Operators of storage racks need a front bezel for a 2U, 19 inch drive chassis. It hides and guards the drives, carries the maker's name and lets cooling air in. Staff push it on and pull it off from the aisle, without tools, while the system runs. It is a middle-priced product, but its face must look and feel as solid as the equipment behind it. We need 20,000 a year. Rooms are at 10 to 40 °C.

The chassis is fixed. Positions in mm are from the rack's centre, with depth from the ears:
- The drive bay is 436 wide and 10 proud; drives and handles are flush with it. A 6 mm hole at x −212 and a 6 mm slot at x +212, both 9 deep, can locate the bezel.
- Ball studs, 4.8 across on 3 mm necks, stand at (−232.5, ±33.5) and (233.5, ±9.5), with ball centres at depth 6.7.
- M6 pan heads stand 465.1 × 44.45 apart.
- At depth 10, three lamps fill all but the inner lower corner of a 6 mm square centred on (−231.5, 10). A lit shelf number, 11 × 7, is at (−230, −8). All must be readable.

Leave room for an emblem of 20 × 18 mm and a model label of 15 × 9 mm.

The maker moulds plastic and presses sheet metal. Its moulds open straight, without sliding cores, and assembly is by hand at a bench.

| Item | Target |
| --- | --- |
| Outline | within 482.6 × 88.1 mm |
| Depth from ears | 50 mm at most |
| Mass | 0.4 kg at most |
| Push on | 80 N at most |
| Pull off | 15 to 40 N |
| Life | 200 removals |
| Hand on any part of the front | 100 N, drives untouched |
| Cooling | 400 W at 15 K rise; 30 Pa loss at most |
| Guarding | 5 mm rod kept out |
| Larger plastic parts | V-0 |
| Exposed metal | bonded to chassis |

**Design reasoning**

**What the numbers ask**

The air flow is 400 / (1.2 × 1005 × 15) = 0.022 m³/s, or 22 l/s. The face needs large openings, yet a 5 mm rod must stay out.

The 100 N hand is the hard load. The bezel spans about 430 mm between its end caps, and in the middle the frame's rim can stand only 4.5 mm in front of the drives.

**Three layers for the face**

| Choice | Worked at the limits | Result |
| --- | --- | --- |
| One folded shell of 1 mm steel | (136 × 480 − 10,000 mm² of vents) × 1 mm × 7.85 g/cm³ = 0.43 kg, without ends or clips | Too heavy |
| One plastic moulding | Two 2.2 × 21 mm walls and the deck's borders give I of about 6,000 mm⁴; 100 × 430³ / (48 × 2,400 × 6,000) = 11.5 mm | Hits the drives |
| Plastic frame, thin metal skin, steel mesh behind | Each layer does one job | Chosen |

The skin gives the look and feel of metal. It has 96 kite vents of 21.5 × 10 mm in eight staggered rows, with webs of about 4 mm. A circle of 9 mm fits in each vent, so the skin alone doesn't guard. The same pattern at half the size would guard, but its webs would be only 2 mm wide for a hand to bend.

The mesh therefore does the guarding. Its kites measure 10.7 × 5.1 mm, and the largest circle in one is 4.5 mm. It is also the beam: flanges 11.3 mm deep, with hemmed edges, give I of about 290 mm⁴ in steel. That is 100 × 430³ / (48 × 210,000 × 290) = 2.7 mm if it ran the whole span. It is only 359 mm long, so I estimate 3.4 mm for the assembly.

**Air through both layers**

Two vents are filled by the arm's mountings. The other 94 give about 10,000 mm², so air enters at 2.2 m/s. The mesh is 72% open, which raises this to about 3.1 m/s, a dynamic pressure of 0.5 × 1.2 × 3.1² = 5.8 Pa. Three such losses would make 17 of the 30 Pa, before the arm's shade is counted. Behind the mesh, 15.6 mm of depth lets the air spread over the drives.

**Finding and holding the studs**

Two tapered pins on the frame enter the bay 8.5 mm before home. The clips touch their studs at about 6.3 mm, so the bezel is lined up first. The pins also carry its weight, about 3 N.

| Grip on the studs | Why it wins or loses |
| --- | --- |
| Plastic fingers on the frame | At 1 mm thick and 8.2 mm to the waist, a 1.2 mm spread strains them 1.5 × 1 × 1.2 / 8.2² = 2.7%, and they would relax while held open for years |
| Steel spring clips | Thin strip, replaceable; chosen |

Each clip has two leaves with a 2.3 mm waist. The 4.8 mm ball spreads each leaf by 1.2 mm; then 45° shoulders draw the bezel home until its caps meet the ears. The left clips grip along the bezel and the right ones across it, so a change in length slides along the right clips' leaves instead of bending them. Four foam pads, squeezed from 4 to 3 mm on the bay, stop rattle.

**Somewhere to pull**

A handle with 20 mm of finger room would stand some 56 mm from the ears, over the limit. Instead, a pocket opens in the left slope of the face. Its lip would be an undercut in the frame, which needs a sliding core. So the lip is the root of the separate arm that carries the emblem. The arm floats 4.5 to 5.2 mm over most of the vents below it, and about 3 mm under the emblem plate. One screw boss lies about 9 mm from its tip, and a stop under the other corner meets the skin after 0.5 mm. The other hand grips the right cap.

**Ends that clear the chassis**

The caps are hollow over the rack screws, and their end walls are notched 60 mm wide and 4 mm high for the heads. The left cap is 37 mm long because it holds the window and light pipes; the right one is 22 mm. The left legs pass the bay with 0.4 mm to spare.

Three clear rods run from 1 mm above the lamps to the window, with crossed walls between them. The shelf number is read through a well whose floor lies 8.5 mm above it, rather than the 15 mm of the flat plate.

**Metal on plastic, and earth**

For 20 K above the assembly room, frame and skin differ by 430 × 47 × 10⁻⁶ × 20 = 0.4 mm. Elastic foam tape holds the skin for this reason. A bare tab of the skin and a bare tail of the mesh share the screw of the upper right clip, which leads to its stud.

**Pieces and how they are made**

At 20,000 a year, moulds and press tools pay.

| Piece | Material | Process and what it asks |
| --- | --- | --- |
| Frame | PC-ABS V0 | Injection moulding along the depth; 1° draft in the vents |
| Skin | Aluminium 5052-H32, 0.61 mm | Drawn, then pierced; rounded vent corners; anodised, tab masked |
| Mesh | Galvanised steel, 0.38 mm | Progressive die; webs of about two thicknesses; painted, tail masked |
| Arm | PC-ABS V0 | Moulded and painted; 3 mm wall, 2 mm under the emblem |
| Caps | PC-ABS V0 | Moulded; 3° draft for the grain |
| Window, light pipes | PC, smoked and clear | Polished moulds |
| Clips (4) | Stainless 301, 0.3 mm | Stamped, leaves along the grain; passivated |
| Emblem plate, model label | PC | Die-cut, self-adhesive |
| Pads (4) | Foam | Die-cut, self-adhesive |

Bought: 5 × 0.4 mm acrylic foam tape and twelve 2.9 × 9.5 thread-forming screws.

**Building it**

1. Lay two tapes on the frame and press on the skin.
2. Set the arm on and drive its four screws from behind.
3. Put the mesh over the frame's eight posts and heat-stake them. Two 7 mm holes keep the arm's outer screws within reach.
4. Cement pipes and window into the left cap; set both caps on the frame.
5. Lay the clips on their pegs. Eight screws clamp clips, frame and caps together.
6. Stick on pads, emblem plate and model label.

**Check against the brief**

| Target | Verdict |
| --- | --- |
| Outline | Height met: 86 of 88.1 mm. Length 482 of 482.6 mm as drawn, but 20 K adds 482 × 70 × 10⁻⁶ × 20 = 0.7 mm: the caps must be shortened |
| Depth | Met: 43.4 of 50 mm, at the arm's tip |
| Mass | Met: about 0.32 of 0.4 kg |
| Push on | To be tested; estimate 43 N, up to 67 N with rough studs |
| Pull off | To be tested; estimate 25 N |
| 200 removals | To be tested |
| 100 N hand | To be tested on face, arm tip, pocket and caps; estimate 3.4 of 4.5 mm in the middle; the frame's low feet near its ends start only 1 mm off the bay, so their sink has to be calculated, and the feet cut back if it reaches that |
| Cooling loss | To be tested; the arm shades some vents |
| 5 mm rod | Met in front of the drives: 4.5 mm; the mesh's two 7 mm holes lie behind closed cups of the frame |
| V-0 | Met by the grade of frame, arm and caps, if it is listed V-0 down to the frame's thinnest walls of about 1 mm; to be confirmed with the supplier |
| Bonding | Path provided; resistance to be tested |
| Rack screws, lamps, number | Heads cleared: 44.45 + 12 = 56.5 mm in notches of 60 mm; legibility to be tested |
| Emblem and label room | Met: plates of 23.4 × 20.4 and 16.9 × 10.9 mm |
| Cost | Not costed; tools and pieces must be priced before release |

**Weak spots**

- A clip that stands 0.6 mm off its stud loads one leaf to an estimated 1,270 of the 1,330 MPa that it springs back from. That leaves under 5%, so the offset that tolerances allow is still to be worked out, and the leaf lengthened if it comes near.
- The earth screw pins the skin at its right end. All 0.4 mm of growth can then arrive at the pocket, where the play is 0.3 to 0.4 mm. The skin's opening must therefore be widened there, then proved in a warm test.
- The finger lip is only about 5 mm deep. If trial pulls show that fingers slip, the pocket must run further under the arm, and the two screws at the arm's root must move to make room.
- The caps clear rack screws only in the middle holes of each U.
- The mesh is staked, so it can't be replaced without breaking the posts.

design.py (build123d, millimetres) builds the pieces and their assembly, and ends with product, the parts list, where each made piece names the folder of its shop programs. Its other words: bodies: what moves as one, the first standing still; joins: how the copies of a body hold; flexible: thin and springy; order: each copy with the way it comes from, and how far; show: about six seconds of the product at work; set: formed after fitting; part_of: the larger machine; limbs: a latch, tab or flap that bends as part of its piece; yearly: how many are made in a year; spec: the ratings, loads, sizes and flows of such a product; tools: tool points with their payload.

FILE: design.py
from functools import cache
from math import copysign, cos, floor, radians, sin, tan

from build123d import *


# The bezel lies face up: z = 0 is the face of the chassis ears, +y is the top edge in the rack.
WIDTH, HEIGHT = 482, 86  # within a rack 19 2U panel, 482.6 x 88.1
WALL = 2
SIDE_DRAFT = 3  # grained outer walls
DRAFT = 1
RIB_DRAFT = 0.5
RIB = 1.2
PLAY = 0.15  # a side, between mouldings
SHEET_PLAY = 0.5  # round the pressed skin
CHIP_R = 0.5  # corners of badge and pads
CHASSIS_Z, CHASSIS_W = 10, 436  # the drive bay stands centred and this far proud of the ears, between the legs of the caps
BODY_X = 7.5  # middle of frame, skin and mesh; their sizes and the arm's count from here

# Line of the face as (x, z), the same to both sides
CROWN_Z = 36.3
DIP, RIDGE, KNEE, END = (172, 32.3), (190, 41), (204, 24.5), (215, 16.5)
DIP_R, RIDGE_R, KNEE_R = 45, 6, 25
BODY_HALF = END[0]

# Face skin
SKIN_T, SKIN_EDGE, SKIN_R = 0.61, 3, 1.3  # brushed sheet; its long edges are drawn down over the frame
SEAM = 0.5
TAPE_T, TAPE_W, TAPE_Y = 0.4, 5, 36.5  # foam tape under the borders takes up heat growth
TAPE_PROUD = 0.05  # the tapes lie in rebates; between them the deck backs the skin
VENTS = dict(length=21.5, width=10, nose=6, pair=32, pitch=29.2, row=7.7, columns=12, rows=8)
VENT_EYE, VENT_EYE_R = 7, 4.5  # the widest circle in a vent: its middle from the blunt end, and its radius
VENT_R = 0.4  # corners of the punches
WINDOW_TILT = 16  # the opening in the steep slope is pierced, and the right end trimmed, with the skin tipped

# Frame
SIDE_WALL, REBATE = 2.2, 1
VENT_BACK = 0.5  # the frame's vents stand back from the edges of the skin's, and widen toward the rear
WEB_RIB_W, WEB_RIB_H, WEB_RIB_BACK = 1.4, 2.5, 1.3  # ribs under the webs keep a hand from denting the skin
WEB_RIB_R = 1.5  # the ribs round one vent run into those of the next, so that each crossing is solid
RIM_Z, FOOT_Z, FOOT_X, FOOT_RAMP = 14.5, 11, 183, 3
POCKET_X, POCKET_W, POCKET_R = (-206.5, -193.5), (68, 51), 2.5
POCKET_Z, POCKET_FLOOR_R = 17, 1.5
GUARD_W, GUARD_PLAY, GUARD_R = 1, 0.3, 0.4  # the pocket's rim rises through the skin, flush with its face, and covers its cut edge
LIP_X = -189  # the pocket runs on under the nose of the arm
SHELF_X, SHELF_Z, CUP_Z = -179, 30, 32.5  # seats of the arm's bosses
CUP_FOOT_D = 13.2  # the underside of each cup joins the ribs beside it fully
LEDGE_Z, LEDGE_T, LEDGE_W, LEDGE_L, LEDGE_LAP = 13, 2.5, 77, 10.5, 0.5  # ledges and ears under the caps
EAR_GAP, EAR_END = 43, 237.8
PEG_D, PEG_H, PEG_BACK = 1.8, 1.5, 4.3  # a peg behind each screw keeps its clip from turning
NECK_PEG_BACK, NECK_PEG_PLAY = 3.2, 0.1  # two more stand in the reliefs of its neck and centre its leaves on the stud

# Inner mesh, its posts and their staked heads
MESH_T, MESH_Z, MESH_L, MESH_W, MESH_R = 0.38, 26, 359, 76.6, 0.4
FLANGE_H, HEM_H = 11.3, 4.5  # hemmed flanges make the mesh the beam of the bezel: 100 N on the face sink the rim by 3.4, of 4.5 to the drives
CELLS = dict(length=10.7, width=5.1, nose=2.8, pair=14.7, pitch=12.5, row=3, columns=28, rows=20)
KEY_D = 7  # holes under the arm, for the driver of its outer screws
POST_D, POST_TIP, POST_Y, POST_PITCH, POST_COUNT = 3, 2.9, 34.5, 114, 4
HEAD_D, HEAD_H = 5.5, 1.3
POST_HOLE, POST_FLOAT = 3.5, 1  # the mesh's outer holes are slots, for heat growth

# Earth: a bare tab of the skin and a bare tail of the mesh lie under the screw of the upper right clip, which cuts its thread in the tab
TAB_W, TAB_R, TAIL_FALL, TAIL_BACK, TAIL_BED_R = 7, 1.5, 60, 3, 3

# Logo arm, and the plain badge in the recess at its tip
ARM_W, ARM_T, ARM_EDGE_R = 41, 3, 0.4
ARM_NOSE_X, ARM_ROOT, ARM_MID, ARM_TIP = -194, (-191.2, 39.7), (-121, 42.3), (-54.5, 43.4)
BADGE_L, BADGE_W, BADGE_T, BADGE_AT, BADGE_Z = 24, 21, 1, (-70.5, 4.7), 40.6
ARM_ROOT_BOSSES = [(-184, -12), (-184, 12)]
ARM_VENTS = [(2, 2), (5, 8)]  # (row, place) of the two vents that its other bosses pass through
STOP_AT, STOP_D = (-63, 11.5), 3  # when the tip is pressed, a stop under its free corner meets a web of the skin

# Screws, 2.9 x 9.5 thread-forming, and their bosses
BOSS_D, BOSS_FLOOR, PILOT_D, PILOT_L, CLEAR_D = 5.8, 1.5, 2.3, 8.2, 3.4
SOCKET_H = 0.5  # the bosses of the plain screws stand in sockets of the ledges and place the caps
PLAIN_SCREWS = [(x, side * y) for x, y in ((-212.5, 26.5), (232.5, 24)) for side in (-1, 1)]  # hold a cap, but no clip

# End caps
CAP_Z, CAP_EDGE_R, CAP_CORNER_R = 26.5, 0.6, 1.8
LEFT_CAP_L, RIGHT_CAP_L = 37, 22
STEP_Z, LEFT_LEG_L, RIGHT_LEG_L = 10.5, 22.5, 14
NOTCH_W, NOTCH_Z = 60, 4  # in both end walls
LEG_Y = 30.5  # legs and notches clear M6 pan heads in the middle holes of each U of rack 19, 465.1 by 44.45 apart
GROOVE_X, GROOVE_W, GROOVE_H = -219.2, 1, 1.2
TAG_L, TAG_W, TAG_T, TAG_R, TAG_AT = 17.5, 11.5, 0.5, 1.2, (230.8, 35.8)  # its recess runs out at the corner of the cap

# Status window and light pipes
WINDOW_W, WINDOW_T = 42, 1.5
WELL_AT, WELL_MOUTH, WELL_FLOOR, WELL_H, WELL_T, WELL_BEVEL = (-229.7, -8), (17.2, 21), (13, 8.5), 7, 1, 1
PIPE_AT, PIPE_PITCH, PIPE_D = (-231.5, 10), 6, 3  # on three corners of a square, the nearest 1.9 clear of the rack screw's head
PIPE_Z = CHASSIS_Z + 1  # 1 off the lamps
COMB_T, COMB_BAR, COMB_PLAY = 1.2, 1.6, 0.2
BAFFLE_REACH = 5.5  # crossed walls part the pipes down to their inlets

# Spring clips, drawn free, for the maker's own ball studs: 4.8 across on necks of 3, their middles 6.7 above the ears
# The left pair grips along the bezel and the right pair across it, so that the length is free to vary
LEFT_CLIP_X, LEFT_CLIP_Y, RIGHT_CLIP_X, RIGHT_CLIP_Y = -232.5, 33.5, 233.5, 9.5
CLIP_T, CLIP_W, CLIP_R, CLIP_BASE = 0.3, 4, 1.2, 9.4
CLIP_LEAF = [(7, 5.1), (45, 4.2), (-20, 4.2)]  # lean and length of the leg, of the shoulder that draws the ball home, and of the mouth
CLIP_TAB_W, CLIP_REACH, CLIP_RELIEF, CLIP_CORNER_R = 6.5, 6, 1.8, 1.2
CLIP_SPREAD = 9  # degrees that a leaf gives as the ball passes the waist; four clips take about 43 N on and 25 N off, and draw home with 6 N

# Hollow guide pins enter the edges of the drive bay before the clips touch, the right one in a slot; they carry the weight
GUIDE_X, GUIDE_TIP, GUIDE_Z, GUIDE_TAPER, GUIDE_CORE = CHASSIS_W / 2 - 6, 5, 1.5, 3, 2.2

# Pads of soft foam against rattle, squeezed by a quarter on the edges of the drive bay, with about 2 N in all
PAD_L, PAD_W, PAD_T, PAD_Y = 5, 7, 4, 19
PADS = [(end * GUIDE_X, side * PAD_Y) for end in (-1, 1) for side in (-1, 1)]

LEFT, RIGHT = -WIDTH / 2, WIDTH / 2
SEAT_Z = CAP_Z - WINDOW_T
LEDGE_TOP = LEDGE_Z + LEDGE_T
WINDOW_END = GROOVE_X - GROOVE_W / 2
DECK = SKIN_T + TAPE_T
DECK_LAND, LAND_W = SKIN_T + TAPE_PROUD, 2 * TAPE_Y - TAPE_W - 2 * PLAY
COMB_Z = SEAT_Z - COMB_PLAY
CLIPS = [(LEFT_CLIP_X, -LEFT_CLIP_Y, 180), (LEFT_CLIP_X, LEFT_CLIP_Y, 0), (RIGHT_CLIP_X, -RIGHT_CLIP_Y, -90), (RIGHT_CLIP_X, RIGHT_CLIP_Y, -90)]
CLIP_SCREWS = [(x + CLIP_REACH * sin(radians(turn)), y - CLIP_REACH * cos(radians(turn))) for x, y, turn in CLIPS]
CAP_SCREWS = CLIP_SCREWS + PLAIN_SCREWS
EARTH_SCREW = CLIP_SCREWS[-1]
EARTH_X, EARTH_Y = EARTH_SCREW[0] - BODY_X, EARTH_SCREW[1]
TAB_END = EARTH_X + TAB_W / 2
GUIDES = [(end * GUIDE_X - BODY_X, 0) for end in (-1, 1)]
POSTS = [((k - (POST_COUNT - 1) / 2) * POST_PITCH, y) for k in range(POST_COUNT) for y in (-POST_Y, POST_Y)]
*PIPES, COMB_HUB = [(x * PIPE_PITCH / 2, y * PIPE_PITCH / 2) for x, y in ((-1, -1), (-1, 1), (1, 1), (1, -1))]
FROM_LEFT = (Align.MIN, Align.CENTER)
UPWARD = (Align.CENTER, Align.CENTER, Align.MIN)
DOWNWARD = (Align.CENTER, Align.CENTER, Align.MAX)


def slope(degrees):
    return tan(radians(degrees))


def kites(length, width, nose, pair, pitch, row, columns, rows):
    """Corners of each kite by (row, place), from its blunt end. The rows point right and left in turn."""
    start = -(pair + (columns - 1) * pitch) / 2
    shape = [(0, 0), (nose, -width / 2), (length, 0), (nose, width / 2)]
    return {(i, k): [((-1) ** i * (start + k * pitch + x), ((rows - 1) / 2 - i) * row + (-1) ** i * y) for x, y in shape]
            for i in range(rows) for k in range(columns)}


VENT_CORNERS = kites(**VENTS)
VENT_EYES = {(i, k): (corners[0][0] + (-1) ** i * VENT_EYE, corners[0][1]) for (i, k), corners in VENT_CORNERS.items()}
ARM_TIP_BOSSES = [VENT_EYES[place] for place in ARM_VENTS]
ARM_BOSSES = [(*at, SHELF_Z) for at in ARM_ROOT_BOSSES] + [(*at, CUP_Z) for at in ARM_TIP_BOSSES]


def outline(corners):
    """A flat shape through corners (x, y, radius)."""
    with BuildSketch() as shape:
        Polygon(*[p[:2] for p in corners], align=None)
        for x, y, radius in corners:
            if radius:
                fillet(shape.vertices().sort_by_distance((x, y, 0))[0], radius)
    return shape.face()


def rounded(corners, radius):
    with BuildSketch() as shape:
        Polygon(*corners, align=None)
        fillet(shape.vertices(), radius)
    return shape.face()


def block(x0, x1, width, z0, z1, draft, y=0, r=0):
    """A block of these sizes at z0 that narrows toward z1."""
    with BuildPart() as part:
        with BuildSketch(Plane.XY.offset(z0)), Locations((x0, y)):
            RectangleRounded(x1 - x0, width, r, align=FROM_LEFT) if r else Rectangle(x1 - x0, width, align=FROM_LEFT)
        extrude(amount=abs(z1 - z0), dir=(0, 0, 1 if z1 > z0 else -1), taper=draft)
    return part.part


def pin(at, d, z0, z1, draft):
    """A round pin of diameter d at z0 that widens toward z1."""
    with BuildPart() as part:
        with Locations(Plane((*at, z0), z_dir=(0, 0, z1 - z0))):
            Cone(d / 2, d / 2 + abs(z1 - z0) * slope(draft), abs(z1 - z0), align=UPWARD)
    return part.part


@cache
def face_section(depth):
    """All that lies this far or more under the line of the face, seen from the side. Past its ends the line runs level, on the ledges."""
    level = LEDGE_TOP + SKIN_T
    foot = (END[0] + (END[1] - level) * (END[0] - KNEE[0]) / (KNEE[1] - END[1]), level)
    with BuildSketch() as section:
        with BuildLine():
            ThreePointArc((-DIP[0], DIP[1]), (0, CROWN_Z), DIP)
            side = [DIP, RIDGE, KNEE, foot, (RIGHT, level), (RIGHT, -HEIGHT / 4)]
            Polyline(*side, *[(-x, z) for x, z in reversed(side)])
        make_face()
        for (x, _), radius in ((DIP, DIP_R), (RIDGE, RIDGE_R), (KNEE, KNEE_R), (foot, TAB_R)):
            fillet([v for v in section.vertices() if abs(abs(v.X) - x) < 0.01], radius)
        if depth:
            offset(amount=-depth, kind=Kind.INTERSECTION)
    return section.face()


def face_z(x, depth=0):
    return max(p.Y for p in face_section(depth).outer_wire().intersect(Plane.YZ.offset(x)))


@cache
def under_face(depth, half=BODY_HALF, width=2 * HEIGHT):
    with BuildPart() as part:
        extrude(Plane.XZ * face_section(depth), amount=width / 2, both=True)
        Box(2 * half, 2 * width, 2 * HEIGHT, mode=Mode.INTERSECT)
    return part.part


@cache
def hull(depth, inset, edge_r=0, half=BODY_HALF):
    """The body under the face, between the drafted side walls."""
    foot, top = HEIGHT / 2 - inset, HEIGHT / 2 - inset - HEIGHT * slope(SIDE_DRAFT)
    with BuildPart() as part:
        with BuildSketch(Plane.YZ):
            Polygon((-foot, 0), (foot, 0), (top, HEIGHT), (-top, HEIGHT), align=None)
        extrude(amount=half, both=True)
        add(under_face(depth, half + 1), mode=Mode.INTERSECT)
        if edge_r:
            fillet([e for e in part.edges() if e.center().Z > 1 and abs(e.center().X) < half - 0.1 and abs(e.center().Y) > 1], edge_r)
    return part.part


def pocket_corners(grow=0):
    (x0, x1), (w0, w1) = POCKET_X, POCKET_W
    return [(x0 - grow, -w0 / 2 - 2 * grow), (x1 + grow, -w1 / 2 - grow / 2), (x1 + grow, w1 / 2 + grow / 2), (x0 - grow, w0 / 2 + 2 * grow)]


def skin_window():
    """Corners and radii of the opening for the pocket and the root of the arm, as the tipped punch sees them."""
    a, b, c, d = pocket_corners()
    half = ARM_W / 2 + SHEET_PLAY + PLAY
    notch = [(b[0], -half), (SHELF_X, -half), (SHELF_X, half), (b[0], half)]
    corners = []
    for x, y, radius in [(*a, POCKET_R), (*b, POCKET_R), *[(*p, VENT_R) for p in notch], (*c, POCKET_R), (*d, POCKET_R)]:
        corners.append((x * cos(radians(WINDOW_TILT)) + face_z(x, SKIN_T / 2) * sin(radians(WINDOW_TILT)), y, radius))
    return corners


def skin_tab():
    with BuildPart() as tab:
        with BuildSketch(), Locations((TAB_END, EARTH_Y)):
            RectangleRounded(2 * TAB_W, TAB_W, VENT_R, align=(Align.MAX, Align.CENTER))
            with Locations((-TAB_W / 2, 0)):
                Circle(PILOT_D / 2, mode=Mode.SUBTRACT)
        extrude(amount=HEIGHT)
        add(under_face(0, TAB_END + 1), mode=Mode.INTERSECT)
        add(under_face(SKIN_T, TAB_END + 1), mode=Mode.SUBTRACT)
    return tab.part


def make_skin():
    with BuildPart() as skin:
        add(hull(0, 0, SKIN_R))
        add(hull(SKIN_T, SKIN_T, SKIN_R - SKIN_T, BODY_HALF + 1), mode=Mode.SUBTRACT)
        add(under_face(SKIN_EDGE, BODY_HALF + 1), mode=Mode.SUBTRACT)
        split(bisect_by=Plane((BODY_HALF, 0, face_z(BODY_HALF, SKIN_T)), z_dir=(1, 0, slope(WINDOW_TILT))), keep=Keep.BOTTOM)
        add(skin_tab())
        with BuildSketch(Plane.XY.rotated((0, -WINDOW_TILT, 0))):
            add(outline(skin_window()))
        extrude(amount=WIDTH, mode=Mode.SUBTRACT)
        with BuildSketch():
            add([rounded(corners, VENT_R) for corners in VENT_CORNERS.values()])
        extrude(amount=HEIGHT, mode=Mode.SUBTRACT)
    return skin.part


def make_tape():
    with BuildPart() as tape:
        add(under_face(SKIN_T, BODY_HALF - 1, TAPE_W))
        add(under_face(DECK), mode=Mode.SUBTRACT)
        split(bisect_by=Plane.XY)
    return tape.part


def pocket(grow=0):
    top = RIDGE[1]
    with BuildPart() as hollow:
        extrude(Pos(0, 0, top) * rounded(pocket_corners(grow - GUARD_PLAY - GUARD_W), POCKET_R + grow), amount=top - POCKET_Z + grow, dir=(0, 0, -1), taper=DRAFT)
        fillet(hollow.edges().group_by(Axis.Z)[0], POCKET_FLOOR_R + grow / 2)
    return hollow.part


def frame_dents(grow=0):
    """Finger pocket, shelf, cups and the hollow seats of the right pads in the deck; grown by a wall, their undersides."""
    top, half = RIDGE[1], ARM_W / 2 + SHEET_PLAY + grow
    with BuildPart() as dents:
        add(pocket(grow))
        add(block(POCKET_X[1] - 3 * WALL, LIP_X + grow, 2 * half, top, POCKET_Z - grow, DRAFT))
        add(block(POCKET_X[1] - WALL, SHELF_X + grow, 2 * half, top, SHELF_Z - grow, DRAFT))
        for at in ARM_TIP_BOSSES:
            add(pin(at, BOSS_D + WALL + 2 * grow, CUP_Z - grow, top, SIDE_DRAFT))
        for x, y in PADS[2:]:
            add(block(x - BODY_X - PAD_L / 2 - grow, x - BODY_X + PAD_L / 2 + grow, PAD_W + 2 * grow, top, LEDGE_Z + WALL - grow, DRAFT, y, 1 + grow))
    return dents.part


def pocket_guard():
    with BuildPart() as guard:
        extrude(Pos(0, 0, POCKET_Z) * rounded(pocket_corners(-GUARD_PLAY), POCKET_R), amount=RIDGE[1] - POCKET_Z, dir=(0, 0, 1), taper=RIB_DRAFT)
        add(under_face(0), mode=Mode.INTERSECT)
        add(pocket(), mode=Mode.SUBTRACT)
        fillet([e for e in guard.edges(Select.LAST) if min(v.Z for v in e.vertices()) > POCKET_Z + WALL], GUARD_R)
    return guard.part


def frame_room():
    return hull(DECK + WALL, SIDE_WALL, WALL, BODY_HALF + 1)


def vent_prisms(by, radius, z0, z1, places=VENT_EYES):
    """The vents with each edge moved outward at z0 and both ends rounded, narrowing toward z1."""
    (ex, ey), factor = VENT_EYES[0, 0], 1 + by / VENT_EYE_R
    shape = Pos(0, 0, z0) * outline([((x - ex) * factor, (y - ey) * factor, radius * (y == ey)) for x, y in VENT_CORNERS[0, 0]])
    prism = extrude(shape, amount=abs(z1 - z0), dir=(0, 0, 1 if z1 > z0 else -1), taper=DRAFT, mode=Mode.PRIVATE)
    return [Location(VENT_EYES[place], 180 * place[0]) * prism for place in places]


def web_ribs():
    with BuildPart() as layer:
        add(under_face(DECK + WALL / 2, width=HEIGHT))
        add(under_face(DECK + WALL + WEB_RIB_H), mode=Mode.SUBTRACT)
    with BuildPart() as ribs:
        add(vent_prisms(WEB_RIB_BACK + WEB_RIB_W, WEB_RIB_R, CROWN_Z, MESH_Z))
        add(layer.part, mode=Mode.INTERSECT)
        add(vent_prisms(WEB_RIB_BACK, WALL / 2, MESH_Z, CROWN_Z), mode=Mode.SUBTRACT)
    return ribs.part


def guide_pins():
    with BuildPart() as pins:
        add([pin(at, GUIDE_TIP, GUIDE_Z, CROWN_Z, GUIDE_TAPER) for at in GUIDES])
        fillet(pins.edges().group_by(Axis.Z)[0], GUIDE_TIP / 3)
        add(under_face(DECK + WALL / 2, RIGHT), mode=Mode.INTERSECT)
    return pins.part


def guide_cores():
    return [pin(at, GUIDE_CORE, GUIDE_Z + WALL, CROWN_Z, GUIDE_TAPER / 2) for at in GUIDES]


def under_rim():
    """What lies below the rim of the frame, which steps down to a foot at each end."""
    side = [(FOOT_X - FOOT_RAMP, RIM_Z), (FOOT_X, FOOT_Z), (BODY_HALF, FOOT_Z), (BODY_HALF, LEDGE_Z), (WIDTH, LEDGE_Z), (WIDTH, -HEIGHT)]
    with BuildPart() as part:
        with BuildSketch(Plane.XZ):
            Polygon(*[(-x, z) for x, z in side], *reversed(side), align=None)
        extrude(amount=HEIGHT, both=True)
    return part.part

def make_frame(staked=True):
    with BuildPart() as inside:
        add(frame_room())
        add(frame_dents(WALL), mode=Mode.SUBTRACT)
        add([pin(at, CUP_FOOT_D, CUP_Z - WALL, CROWN_Z, DRAFT) for at in ARM_TIP_BOSSES], mode=Mode.SUBTRACT)
        for x, y in POSTS:
            add(block(x - RIB / 2, x + RIB / 2, 2 * POST_D, MESH_Z, CROWN_Z, -RIB_DRAFT, y + copysign(POST_D, y)), mode=Mode.SUBTRACT)
            add(pin((x, y), POST_D, MESH_Z, CROWN_Z, RIB_DRAFT), mode=Mode.SUBTRACT)
    with BuildPart() as frame:
        add(hull(DECK, REBATE, SKIN_R - SKIN_T))
        add(hull(SKIN_EDGE + SEAM, 0))
        add(under_face(DECK_LAND, width=LAND_W))
        add(pocket_guard())
        add(inside.part, mode=Mode.SUBTRACT)
        add(under_rim(), mode=Mode.SUBTRACT)
        # Ledges and ears that carry the caps and the clips
        root = BODY_HALF - LEDGE_LAP
        with BuildSketch(Plane.XY.offset(LEDGE_Z)):
            with Locations((-EAR_END - BODY_X, 0)):
                Rectangle(EAR_END + BODY_X - root, LEDGE_W, align=FROM_LEFT)
                Rectangle(EAR_END + BODY_X - BODY_HALF - LEDGE_L, EAR_GAP, align=FROM_LEFT, mode=Mode.SUBTRACT)
            with Locations((root, 0)):
                Rectangle(EAR_END - BODY_X - root, 2 * LEG_Y - WALL, align=FROM_LEFT)
        extrude(amount=LEDGE_T)
        add([pin((x - BODY_X, y), BOSS_D + PLAY, LEDGE_TOP - SOCKET_H, LEDGE_TOP, SIDE_DRAFT) for x, y in PLAIN_SCREWS], mode=Mode.SUBTRACT)
        add(block(BODY_HALF - 2 * WALL, TAB_END + SHEET_PLAY, TAB_W + 2 * SHEET_PLAY, LEDGE_Z, LEDGE_Z + MESH_T, SIDE_DRAFT, EARTH_Y, TAIL_BED_R), mode=Mode.SUBTRACT)
        with Locations(*[(*at, LEDGE_Z + MESH_T) for place in CLIPS for at in clip_pegs(*place)]):
            Cylinder(PEG_D / 2, PEG_H + MESH_T, align=DOWNWARD)
        add(guide_pins())
        add(guide_cores(), mode=Mode.SUBTRACT)
        with BuildSketch(), Locations(*ARM_ROOT_BOSSES, *ARM_TIP_BOSSES, *[(x - BODY_X, y) for x, y in CAP_SCREWS]):
            Circle(CLEAR_D / 2)
        extrude(amount=HEIGHT, mode=Mode.SUBTRACT)
        # Posts through the mesh, staked to heads
        with Locations(*[(x, y, MESH_Z) for x, y in POSTS]):
            Cylinder(POST_D / 2, MESH_T, align=DOWNWARD)
        with Locations(*[(x, y, MESH_Z - MESH_T) for x, y in POSTS]):
            if staked:
                Cylinder(HEAD_D / 2, HEAD_H, align=DOWNWARD)
            else:
                Cone(POST_TIP / 2, POST_D / 2, HEAD_H * (2 * HEAD_D / (POST_D + POST_TIP)) ** 2, align=DOWNWARD)
        # Grille
        add(web_ribs())
        add(frame_dents(), mode=Mode.SUBTRACT)
        add(vent_prisms(VENT_BACK, 2 * VENT_R, MESH_Z, CROWN_Z, [place for place in VENT_EYES if place not in ARM_VENTS]), mode=Mode.SUBTRACT)
    return frame.part


def mesh_line():
    """Corners of the middle line of one edge of the mesh, as (y, z): bend, foot of the flange, and the hem that is turned outward."""
    y, top, foot, step = (MESH_W - MESH_T) / 2, MESH_Z - MESH_T / 2, MESH_Z - FLANGE_H + MESH_R + MESH_T, 2 * MESH_R + MESH_T
    return [(y, top), (y, foot), (y + step, foot), (y + step, MESH_Z - FLANGE_H + HEM_H)]


def tail_line():
    """Corners of the middle line of the mesh's tail, as (x, z)."""
    x, top, foot = MESH_L / 2 + TAIL_BACK, MESH_Z - MESH_T / 2, LEDGE_Z + MESH_T / 2
    return [(MESH_L / 2, top), (x, top), (x + (top - foot) / slope(TAIL_FALL), foot), (TAB_END, foot)]


def cells():
    """The cells of the mesh, but for those that the driver's holes would break into."""
    return {place: corners for place, corners in kites(**CELLS).items()
            if all(Wire.make_polygon(corners).distance_to(at) > KEY_D / 2 + 2 * MESH_T for at in ARM_TIP_BOSSES)}


def make_mesh():
    bend, foot, turn, end = mesh_line()
    with BuildPart() as mesh:
        with BuildSketch(Plane.YZ):
            with BuildLine():
                FilletPolyline((0, bend[1]), bend, foot, radius=MESH_R + MESH_T / 2)
                TangentArc(foot, turn, tangent=(0, -1))
                Line(turn, end)
            trace(line_width=MESH_T)
            mirror(about=Plane.YZ)
        extrude(amount=MESH_L / 2, both=True)
        with BuildSketch(Plane.XZ.offset(-EARTH_Y)):
            with BuildLine():
                FilletPolyline(*tail_line(), radius=TAB_R + MESH_T / 2)
            trace(line_width=MESH_T)
        extrude(amount=TAB_W / 2, both=True)
        with BuildSketch():
            with Locations(*ARM_TIP_BOSSES):
                Circle(KEY_D / 2)
            with Locations((EARTH_X, EARTH_Y)):
                Circle(CLEAR_D / 2)
            with Locations(*clip_pegs(*CLIPS[-1])):
                Circle(PEG_D / 2 + SHEET_PLAY)
            for x, y in POSTS:
                with Locations((x, y)):
                    Circle(POST_HOLE / 2) if abs(x) < POST_PITCH else SlotCenterToCenter(POST_FLOAT, POST_HOLE)
            add([rounded(corners, VENT_R) for corners in cells().values()])
        extrude(amount=HEIGHT, mode=Mode.SUBTRACT)
    return mesh.part


def arm_line():
    """Top of the arm seen from the side: up the slope, over the ridge and out to the tip."""
    fall = (RIDGE[1] - KNEE[1]) / (KNEE[0] - RIDGE[0])
    with BuildLine() as line:
        Line((ARM_NOSE_X, ARM_ROOT[1] - fall * (ARM_ROOT[0] - ARM_NOSE_X)), ARM_ROOT)
        ThreePointArc(ARM_ROOT, ARM_MID, ARM_TIP)
        fillet(line.vertices().sort_by(Axis.X)[1], RIDGE_R)
    return line.wire()


def pilot(at, z, length=PILOT_L):
    """Cored hole for a screw, in a boss whose end lies at z."""
    return pin(at, PILOT_D, z + length, z, RIB_DRAFT)


def arm_section():
    with BuildSketch() as section:
        with BuildLine():
            offset(arm_line(), amount=ARM_T, side=Side.RIGHT)
        make_face()
    return section.face()


def make_arm():
    (bx, by), margin = BADGE_AT, ARM_T / 2
    with BuildPart() as arm:
        extrude(Plane.XZ * arm_section(), amount=ARM_W, both=True)
        add(block(ARM_NOSE_X - WALL, ARM_TIP[0] - PLAY, ARM_W, SHELF_Z + WALL, HEIGHT, RIB_DRAFT), mode=Mode.INTERSECT)
        crown = arm.faces().filter_by(lambda f: f.normal_at().Z > 0.5)
        fillet([e for e in Shell(crown).edges() if abs(e.center().Y) > 1], ARM_EDGE_R)
        add(block(bx - BADGE_L / 2 - margin, bx + BADGE_L / 2 + margin, BADGE_W + 2 * margin, BADGE_Z + 1, BADGE_Z - WALL, SIDE_DRAFT, by, margin))
        add(block(bx - BADGE_L / 2, bx + BADGE_L / 2, BADGE_W, BADGE_Z + ARM_T, BADGE_Z, DRAFT, by, VENT_R), mode=Mode.SUBTRACT)
        add(pin(STOP_AT, STOP_D, face_z(STOP_AT[0]) + SHEET_PLAY, BADGE_Z - 1, SIDE_DRAFT))
        for x, y, z in ARM_BOSSES:
            top = arm_line().intersect(Plane.YZ.offset(x))[0].Y
            add(pin((x, y), BOSS_D, z, top - WALL, RIB_DRAFT))
            add(pilot((x, y), z), mode=Mode.SUBTRACT)
    return arm.part


def chip(length, width, thickness, radius=CHIP_R):
    """A flat piece cut from sheet."""
    with BuildPart() as part:
        with BuildSketch():
            RectangleRounded(length, width, radius)
        extrude(amount=thickness)
    return part.part


def make_badge():
    return chip(BADGE_L - 4 * PLAY, BADGE_W - 4 * PLAY, BADGE_T)


def make_tag():
    return chip(TAG_L - 4 * PLAY, TAG_W - 4 * PLAY, TAG_T, TAG_R)


def make_pad():
    return chip(PAD_L, PAD_W, PAD_T)


def cap_body(x0, x1, inset=0):
    """The outside of a cap, or with an inset the room in it."""
    with BuildPart() as body:
        add(block(x0 + inset, x1 - inset, HEIGHT - 2 * inset, 0, CAP_Z - inset, SIDE_DRAFT))
        fillet([e for e in body.edges() if 1 < e.center().Z < CAP_Z - inset - 1], CAP_CORNER_R - inset / 2)
        fillet(body.edges().group_by(Axis.Z)[-1], CAP_EDGE_R)
    return body.part


def skirt_cuts(side, leg):
    """Where a cap's skirt is cut back for the chassis, for the end of frame and skin, and for the rack screws."""
    leg_x, frame_x = side * (RIGHT - leg), BODY_X + side * (BODY_HALF + SHEET_PLAY + 2 * PLAY)
    with BuildPart() as cuts:
        add(block(*sorted((0, frame_x)), 2 * HEIGHT, 0, CAP_Z, RIB_DRAFT))
        add(Pos(BODY_X, 0, SHEET_PLAY) * under_face(0, BODY_HALF + 1), mode=Mode.INTERSECT)
        add(block(*sorted((0, leg_x)), 2 * HEIGHT, 0, STEP_Z, RIB_DRAFT))
        add(block(side * RIGHT - 2 * WALL, side * RIGHT + 2 * WALL, NOTCH_W, 0, NOTCH_Z, SIDE_DRAFT))
    return cuts.part


def cap_room(x0, x1):
    """The room in a cap, round its screw bosses, each of which a rib ties to a wall."""
    with BuildPart() as room:
        add(cap_body(x0, x1, WALL))
        for x, y in [at for at in CAP_SCREWS if x0 < at[0] < x1]:
            reach, seat = HEIGHT / 2 - abs(y), LEDGE_TOP + SKIN_T * ((x, y) == EARTH_SCREW)
            end = seat - SOCKET_H * ((x, y) in PLAIN_SCREWS)
            add(pin((x, y), BOSS_D, end, CAP_Z, RIB_DRAFT), mode=Mode.SUBTRACT)
            if x < 0:
                add(block(x - RIB / 2, x + RIB / 2, reach, CAP_Z, seat, RIB_DRAFT, y + copysign(reach / 2, y)), mode=Mode.SUBTRACT)
            else:
                add(block(x, RIGHT, RIB, CAP_Z, seat, RIB_DRAFT, y), mode=Mode.SUBTRACT)
            add(pilot((x, y), end, CAP_Z - BOSS_FLOOR - end))
    return room.part


def well(sink=0, play=0):
    """The funnel through which the shelf number is read, below the bevel of its mouth; sunk by its wall, its outside."""
    grow, throat = sink + play, [size - 2 * WELL_BEVEL for size in WELL_MOUTH]
    with BuildPart() as funnel:
        for (length, width), z in ((throat, SEAT_Z if sink else CAP_Z - WELL_BEVEL), (WELL_FLOOR, CAP_Z - WELL_H - sink)):
            with BuildSketch(Plane.XY.offset(z)), Locations(WELL_AT):
                Rectangle(length + 2 * grow, width + 2 * grow)
        loft(ruled=True)
    return funnel.part


def left_cap_dents(grow=0):
    """Groove, window seat and the recess for the light pipes; grown by a wall, their undersides."""
    (x, y), half = PIPE_AT, (PIPE_PITCH + PIPE_D) / 2 + 2 * PLAY + grow
    with BuildPart() as dents:
        add(block(WINDOW_END - grow / 2, WINDOW_END + GROOVE_W + grow / 2, 2 * HEIGHT, CAP_Z, CAP_Z - GROOVE_H - grow * 0.75, SIDE_DRAFT))
        add(block(LEFT - WALL, WINDOW_END + PLAY + grow, WINDOW_W + 2 * PLAY + 1.2 * grow, CAP_Z, SEAT_Z - grow, DRAFT))
        add(block(LEFT - WALL if grow else LEFT + SEAT_Z * slope(SIDE_DRAFT) + WALL, x + half, 2 * half, CAP_Z, COMB_Z - COMB_T - grow, DRAFT, y))
    return dents.part


def left_cap_room():
    x, y = PIPE_AT
    with BuildPart() as room:
        add(cap_room(LEFT, LEFT + LEFT_CAP_L))
        add(left_cap_dents(WALL), mode=Mode.SUBTRACT)
        add(block(LEFT, x + BAFFLE_REACH, RIB, SEAT_Z, PIPE_Z, RIB_DRAFT, y), mode=Mode.SUBTRACT)
        add(block(x - RIB / 2, x + RIB / 2, 2 * BAFFLE_REACH, SEAT_Z, PIPE_Z, RIB_DRAFT, y), mode=Mode.SUBTRACT)
        add(skirt_cuts(-1, LEFT_LEG_L))
    return room.part


def make_left_cap():
    with BuildPart() as cap:
        add(cap_body(LEFT, LEFT + LEFT_CAP_L))
        add(left_cap_room(), mode=Mode.SUBTRACT)
        add(left_cap_dents(), mode=Mode.SUBTRACT)
        add(well(WELL_T, PLAY), mode=Mode.SUBTRACT)
        with BuildSketch(Plane.XY.offset(PIPE_Z)), Locations(PIPE_AT), Locations(*PIPES):
            Circle(PIPE_D / 2 + PLAY)
        extrude(amount=CAP_Z, mode=Mode.SUBTRACT)
    return cap.part


def right_cap_room():
    leg_x, reach = RIGHT - RIGHT_LEG_L, HEIGHT / 2 - LEG_Y
    with BuildPart() as room:
        add(cap_room(RIGHT - RIGHT_CAP_L, RIGHT))
        for side in (-1, 1):  # inner walls close each leg to a box
            add(block(leg_x, leg_x + RIB, reach, 0, CAP_Z, -RIB_DRAFT, side * (LEG_Y + reach / 2)), mode=Mode.SUBTRACT)
            add(block(leg_x, RIGHT, RIB, 0, CAP_Z, -RIB_DRAFT, side * (LEG_Y + RIB / 2)), mode=Mode.SUBTRACT)
        add(skirt_cuts(1, RIGHT_LEG_L))
    return room.part


def make_right_cap():
    x, y = TAG_AT
    with BuildPart() as cap:
        add(cap_body(RIGHT - RIGHT_CAP_L, RIGHT))
        add(right_cap_room(), mode=Mode.SUBTRACT)
        add(block(x - TAG_L / 2, RIGHT + WALL, 2 * TAG_W, CAP_Z, CAP_Z - TAG_T, SIDE_DRAFT, y + TAG_W / 2, TAG_R), mode=Mode.SUBTRACT)
    return cap.part


def well_mouth():
    (x, y), (length, width) = WELL_AT, WELL_MOUTH
    return block(x - length / 2, x + length / 2, width, CAP_Z, CAP_Z - WELL_BEVEL, 45, y)


def make_window():
    with BuildPart() as window:
        add(block(LEFT + SEAT_Z * slope(SIDE_DRAFT), WINDOW_END - PLAY, WINDOW_W, SEAT_Z, CAP_Z, SIDE_DRAFT))
        add(well(WELL_T))
        add([well(), well_mouth()], mode=Mode.SUBTRACT)
    return window.part


def make_light_pipes():
    """Each rod hangs on its own arm from a hub, so that no light runs straight from one to another."""
    with BuildPart() as comb:
        with BuildSketch():
            with Locations(COMB_HUB):
                Rectangle(PIPE_D, PIPE_D)
            for at in PIPES:
                SlotCenterPoint((Vector(at) + COMB_HUB) / 2, at, COMB_BAR)
            with Locations(*PIPES):
                Circle(PIPE_D / 2)
        extrude(amount=-COMB_T)
        with BuildSketch(Plane.XY.offset(-COMB_T)), Locations(*PIPES):
            Circle(PIPE_D / 2)
        extrude(amount=PIPE_Z - COMB_Z + COMB_T, taper=RIB_DRAFT)
    return comb.part


def clip_line():
    """Corners of the middle line of one leaf: root, knee, waist and tip."""
    corners = [Vector(CLIP_BASE / 2, -CLIP_T / 2)]
    for lean, length in CLIP_LEAF:
        corners.append(corners[-1] - Vector(sin(radians(lean)), cos(radians(lean))) * length)
    return corners


def clip_tab():
    """Corners and radii of the tab that is screwed down, from the flat between the roots of the leaves."""
    flat = CLIP_BASE / 2 - (CLIP_R + CLIP_T / 2) * slope((90 + CLIP_LEAF[0][0]) / 2)
    neck, near, far = floor(10 * (flat - CLIP_CORNER_R)) / 10, -CLIP_W / 2 - CLIP_RELIEF, -CLIP_REACH - PEG_BACK - PEG_D - PLAY
    side = [(flat, -CLIP_W / 2, 0), (neck, -CLIP_W / 2, CLIP_CORNER_R), (neck, near, 1), (CLIP_TAB_W / 2, near - 1, 1), (CLIP_TAB_W / 2, far, 2)]
    return side + [(-x, y, r) for x, y, r in reversed(side)]


def clip_pegs(x, y, turn):
    """Places on the frame of the three pegs of a clip: one through its tab, and one on each side of its neck."""
    beside = min(abs(corner[0]) for corner in clip_tab()) + NECK_PEG_PLAY + PEG_D / 2
    pegs = [Vector(at).rotate(Axis.Z, turn) for at in ((0, -CLIP_REACH - PEG_BACK), (-beside, -NECK_PEG_BACK), (beside, -NECK_PEG_BACK))]
    return [(x - BODY_X + peg.X, y + peg.Y) for peg in pegs]


def make_clip():
    with BuildPart() as clip:
        with BuildSketch(Plane.XZ):
            with BuildLine():
                leaf = clip_line()
                FilletPolyline(*[(-p.X, p.Y) for p in reversed(leaf)], *leaf, radius=CLIP_R + CLIP_T / 2)
            trace(line_width=CLIP_T)
        extrude(amount=CLIP_W / 2, both=True)
        tab = clip_tab()
        extrude(outline([(tab[0][0], 0, 0), *tab, (tab[-1][0], 0, 0)]), amount=CLIP_T, dir=(0, 0, -1))
        with Locations((0, -CLIP_REACH)):
            Hole(CLEAR_D / 2, depth=CLIP_T)
        with Locations((0, -CLIP_REACH - PEG_BACK)):
            Hole(PEG_D / 2 + PLAY, depth=CLIP_T)
    return clip.part


def make_screw():
    """Pan-head thread-forming screw 2.9 x 9.5."""
    with BuildPart() as screw:
        with BuildSketch(Plane.XZ):
            Polygon((0, -9.5), (0.3, -9.5), (1.45, -7.2), (1.45, 0), (2.75, 0), (2.75, 1.4), (1.8, 2.4), (0, 2.4), align=None)
        revolve()
    return screw.part


if __name__ == "__main__":
    clip, screw, pad, tape = make_clip(), make_screw(), make_pad(), make_tape()
    head_down = (180, 0, 0)
    assembly = Compound(children=[
        Location((BODY_X, 0, 0)) * make_frame(),  # Frame-1
        *[Location((BODY_X, y, 0)) * tape for y in (-TAPE_Y, TAPE_Y)],  # Tape
        Location((BODY_X, 0, 0)) * make_skin(),  # Face skin-1
        Location((BODY_X, 0, 0)) * make_mesh(),  # Inner mesh-1
        Location((BODY_X, 0, 0)) * make_arm(),  # Logo arm-1
        Location((BODY_X + BADGE_AT[0], BADGE_AT[1], BADGE_Z)) * make_badge(),  # Badge-1
        Location() * make_left_cap(),  # Left cap-1
        Location() * make_right_cap(),  # Right cap-1
        Location() * make_window(),  # Status window-1
        Location((*PIPE_AT, COMB_Z)) * make_light_pipes(),  # Light pipes-1
        Location((*TAG_AT, CAP_Z - TAG_T)) * make_tag(),  # Model tag-1
        *[Location((x, y, LEDGE_Z), (0, 0, turn)) * clip for x, y, turn in CLIPS],  # Spring clip
        *[Location((BODY_X + x, y, z - WALL), head_down) * screw for x, y, z in ARM_BOSSES],  # Arm screw
        *[Location((x, y, LEDGE_Z - CLIP_T * ((x, y) in CLIP_SCREWS)), head_down) * screw for x, y in CAP_SCREWS],  # Cap screw
        *[Location((x, y, LEDGE_Z - PAD_T)) * pad for x, y in PADS],  # Pad
    ])


def copies(name, count):
    return [f"{name}-{k + 1}" for k in range(count)]


FRONT, BACK = [0, 0, 1], [0, 0, -1]
LEAF_ROOT = (CLIP_BASE / 2 - CLIP_T, -2 * CLIP_T)

LEAVES = [{"name": f"leaf {k + 1}{name}", "of": f"Spring clip-{k + 1}", "range": [0, CLIP_SPREAD],
           "axis": [way * sin(radians(turn)), -way * cos(radians(turn)), 0],
           "at": [x + way * LEAF_ROOT[0] * cos(radians(turn)), y + way * LEAF_ROOT[0] * sin(radians(turn)), LEDGE_Z + LEAF_ROOT[1]],
           "box": [[min(0, way * CLIP_BASE), -CLIP_W, -LEDGE_Z], [max(0, way * CLIP_BASE), CLIP_W, LEAF_ROOT[1]]]}
          for k, (x, y, turn) in enumerate(CLIPS) for name, way in (("a", -1), ("b", 1))]
product = {
    "name": "2U storage front bezel",
    "yearly": 20000,
    "part_of": "2U rack storage chassis",
    "pieces": {
        "Frame": {"folder": "frame", "material": "PC-ABS V0", "finish": "#26272a plastic", "set": True},
        "Face skin": {"folder": "face_skin", "material": "aluminium 5052-H32", "finish": "#8d8f9a anodised aluminium"},  # brushed along its length
        "Inner mesh": {"folder": "inner_mesh", "material": "galvanised steel DX51D", "finish": "#22201e paint"},
        "Logo arm": {"folder": "logo_arm", "material": "PC-ABS V0", "finish": "#e2e2e0 paint"},
        "Badge": {"folder": "badge", "material": "PC", "finish": "#0b5cb5 plastic"},
        "Left cap": {"folder": "left_cap", "material": "PC-ABS V0", "finish": "#54575d plastic"},
        "Right cap": {"folder": "right_cap", "material": "PC-ABS V0", "finish": "#54575d plastic"},
        "Status window": {"folder": "status_window", "material": "PC", "finish": "#141b26 plastic"},  # smoked: the lamps shine through it
        "Light pipes": {"folder": "light_pipes", "material": "PC", "finish": "clear"},
        "Model tag": {"folder": "model_tag", "material": "PC", "finish": "#5d6268 plastic"},
        "Spring clip": {"folder": "spring_clip", "material": "stainless spring steel 301", "finish": "stainless steel", "flexible": True},
        "Pad": {"folder": "pad", "material": "foam", "finish": "black foam"},
        "Tape": {"bought": "double-sided acrylic foam tape 5 x 0.4", "material": "foam", "finish": "black foam", "grams": 0.7},
        "Arm screw": {"bought": "TAPPING 2.9x9.5"},
        "Cap screw": {"bought": "TAPPING 2.9x9.5"},
    },
    "bodies": {"bezel": ["Frame-1"]},
    "joins": [  # window and pipes are cemented; badge, tag and pads are cut from self-adhesive sheet, whose thickness includes the film
        *[[tape, other, "glue"] for tape in copies("Tape", 2) for other in ("Frame-1", "Face skin-1")],
        ["Frame-1", "Inner mesh-1", "stake"],
        ["Badge-1", "Logo arm-1", "glue"],
        ["Status window-1", "Left cap-1", "glue"],
        ["Light pipes-1", "Left cap-1", "glue"],
        ["Model tag-1", "Right cap-1", "glue"],
        *[[pad, "Frame-1", "glue"] for pad in copies("Pad", len(PADS))],
    ],
    "limbs": LEAVES,
    # Pushed on and pulled off: the studs that spread the leaves belong to the chassis, and hold them a little open when it is on
    "show": [{"move": {leaf["name"]: angle for leaf in LEAVES}, "seconds": 1.5} for angle in (CLIP_SPREAD, 0, CLIP_SPREAD, 0)],
    "order": [
        {"put": ["Frame-1"]},
        {"put": copies("Tape", 2), "from": FRONT, "travel": 40},
        {"put": ["Face skin-1"], "from": FRONT, "travel": 40},
        {"put": ["Logo arm-1"], "from": FRONT, "travel": 20},
        {"put": copies("Arm screw", len(ARM_BOSSES)), "from": BACK, "travel": 35},
        {"put": ["Inner mesh-1"], "from": BACK, "travel": 25},  # then its posts are staked
        {"group": "left end", "steps": [
            {"put": ["Left cap-1"]},
            {"put": ["Light pipes-1"], "from": FRONT, "travel": 20},
            {"put": ["Status window-1"], "from": FRONT, "travel": 15}]},
        {"put": ["@left end"], "from": FRONT, "travel": 50},
        {"put": ["Right cap-1"], "from": FRONT, "travel": 50},
        {"put": copies("Spring clip", len(CLIPS)), "from": BACK, "travel": 20},
        {"put": copies("Cap screw", len(CAP_SCREWS)), "from": BACK, "travel": 30},
        {"put": copies("Pad", len(PADS)), "from": BACK, "travel": 20},
        {"put": ["Badge-1", "Model tag-1"], "from": FRONT, "travel": 20},
    ],
    "spec": {  # it bolts to nothing: clips and guide pins meet the chassis at the maker's own sizes
        "size": [WIDTH, HEIGHT, ARM_TIP[1]],
        "grams": 320,
        "watts": 0,
        # Both caps are gripped, or the pocket and the right cap; there is no release, each end lets go at about 13 N
        "swap": {"pull": FRONT, "grip": "Left cap-1", "tools": False},
        "air": {"in": FRONT, "watts": 400, "rise": 15},  # heat and fans are those of the chassis
        "loads": [  # a hand on the middle of the face, and on the tip of the arm
            {"on": "Face skin-1", "newtons": 100, "way": BACK, "at": [BODY_X, 0, CROWN_Z]},
            {"on": "Logo arm-1", "newtons": 100, "way": BACK, "at": [BODY_X + ARM_TIP[0], 0, ARM_TIP[1]]}],
    },
}
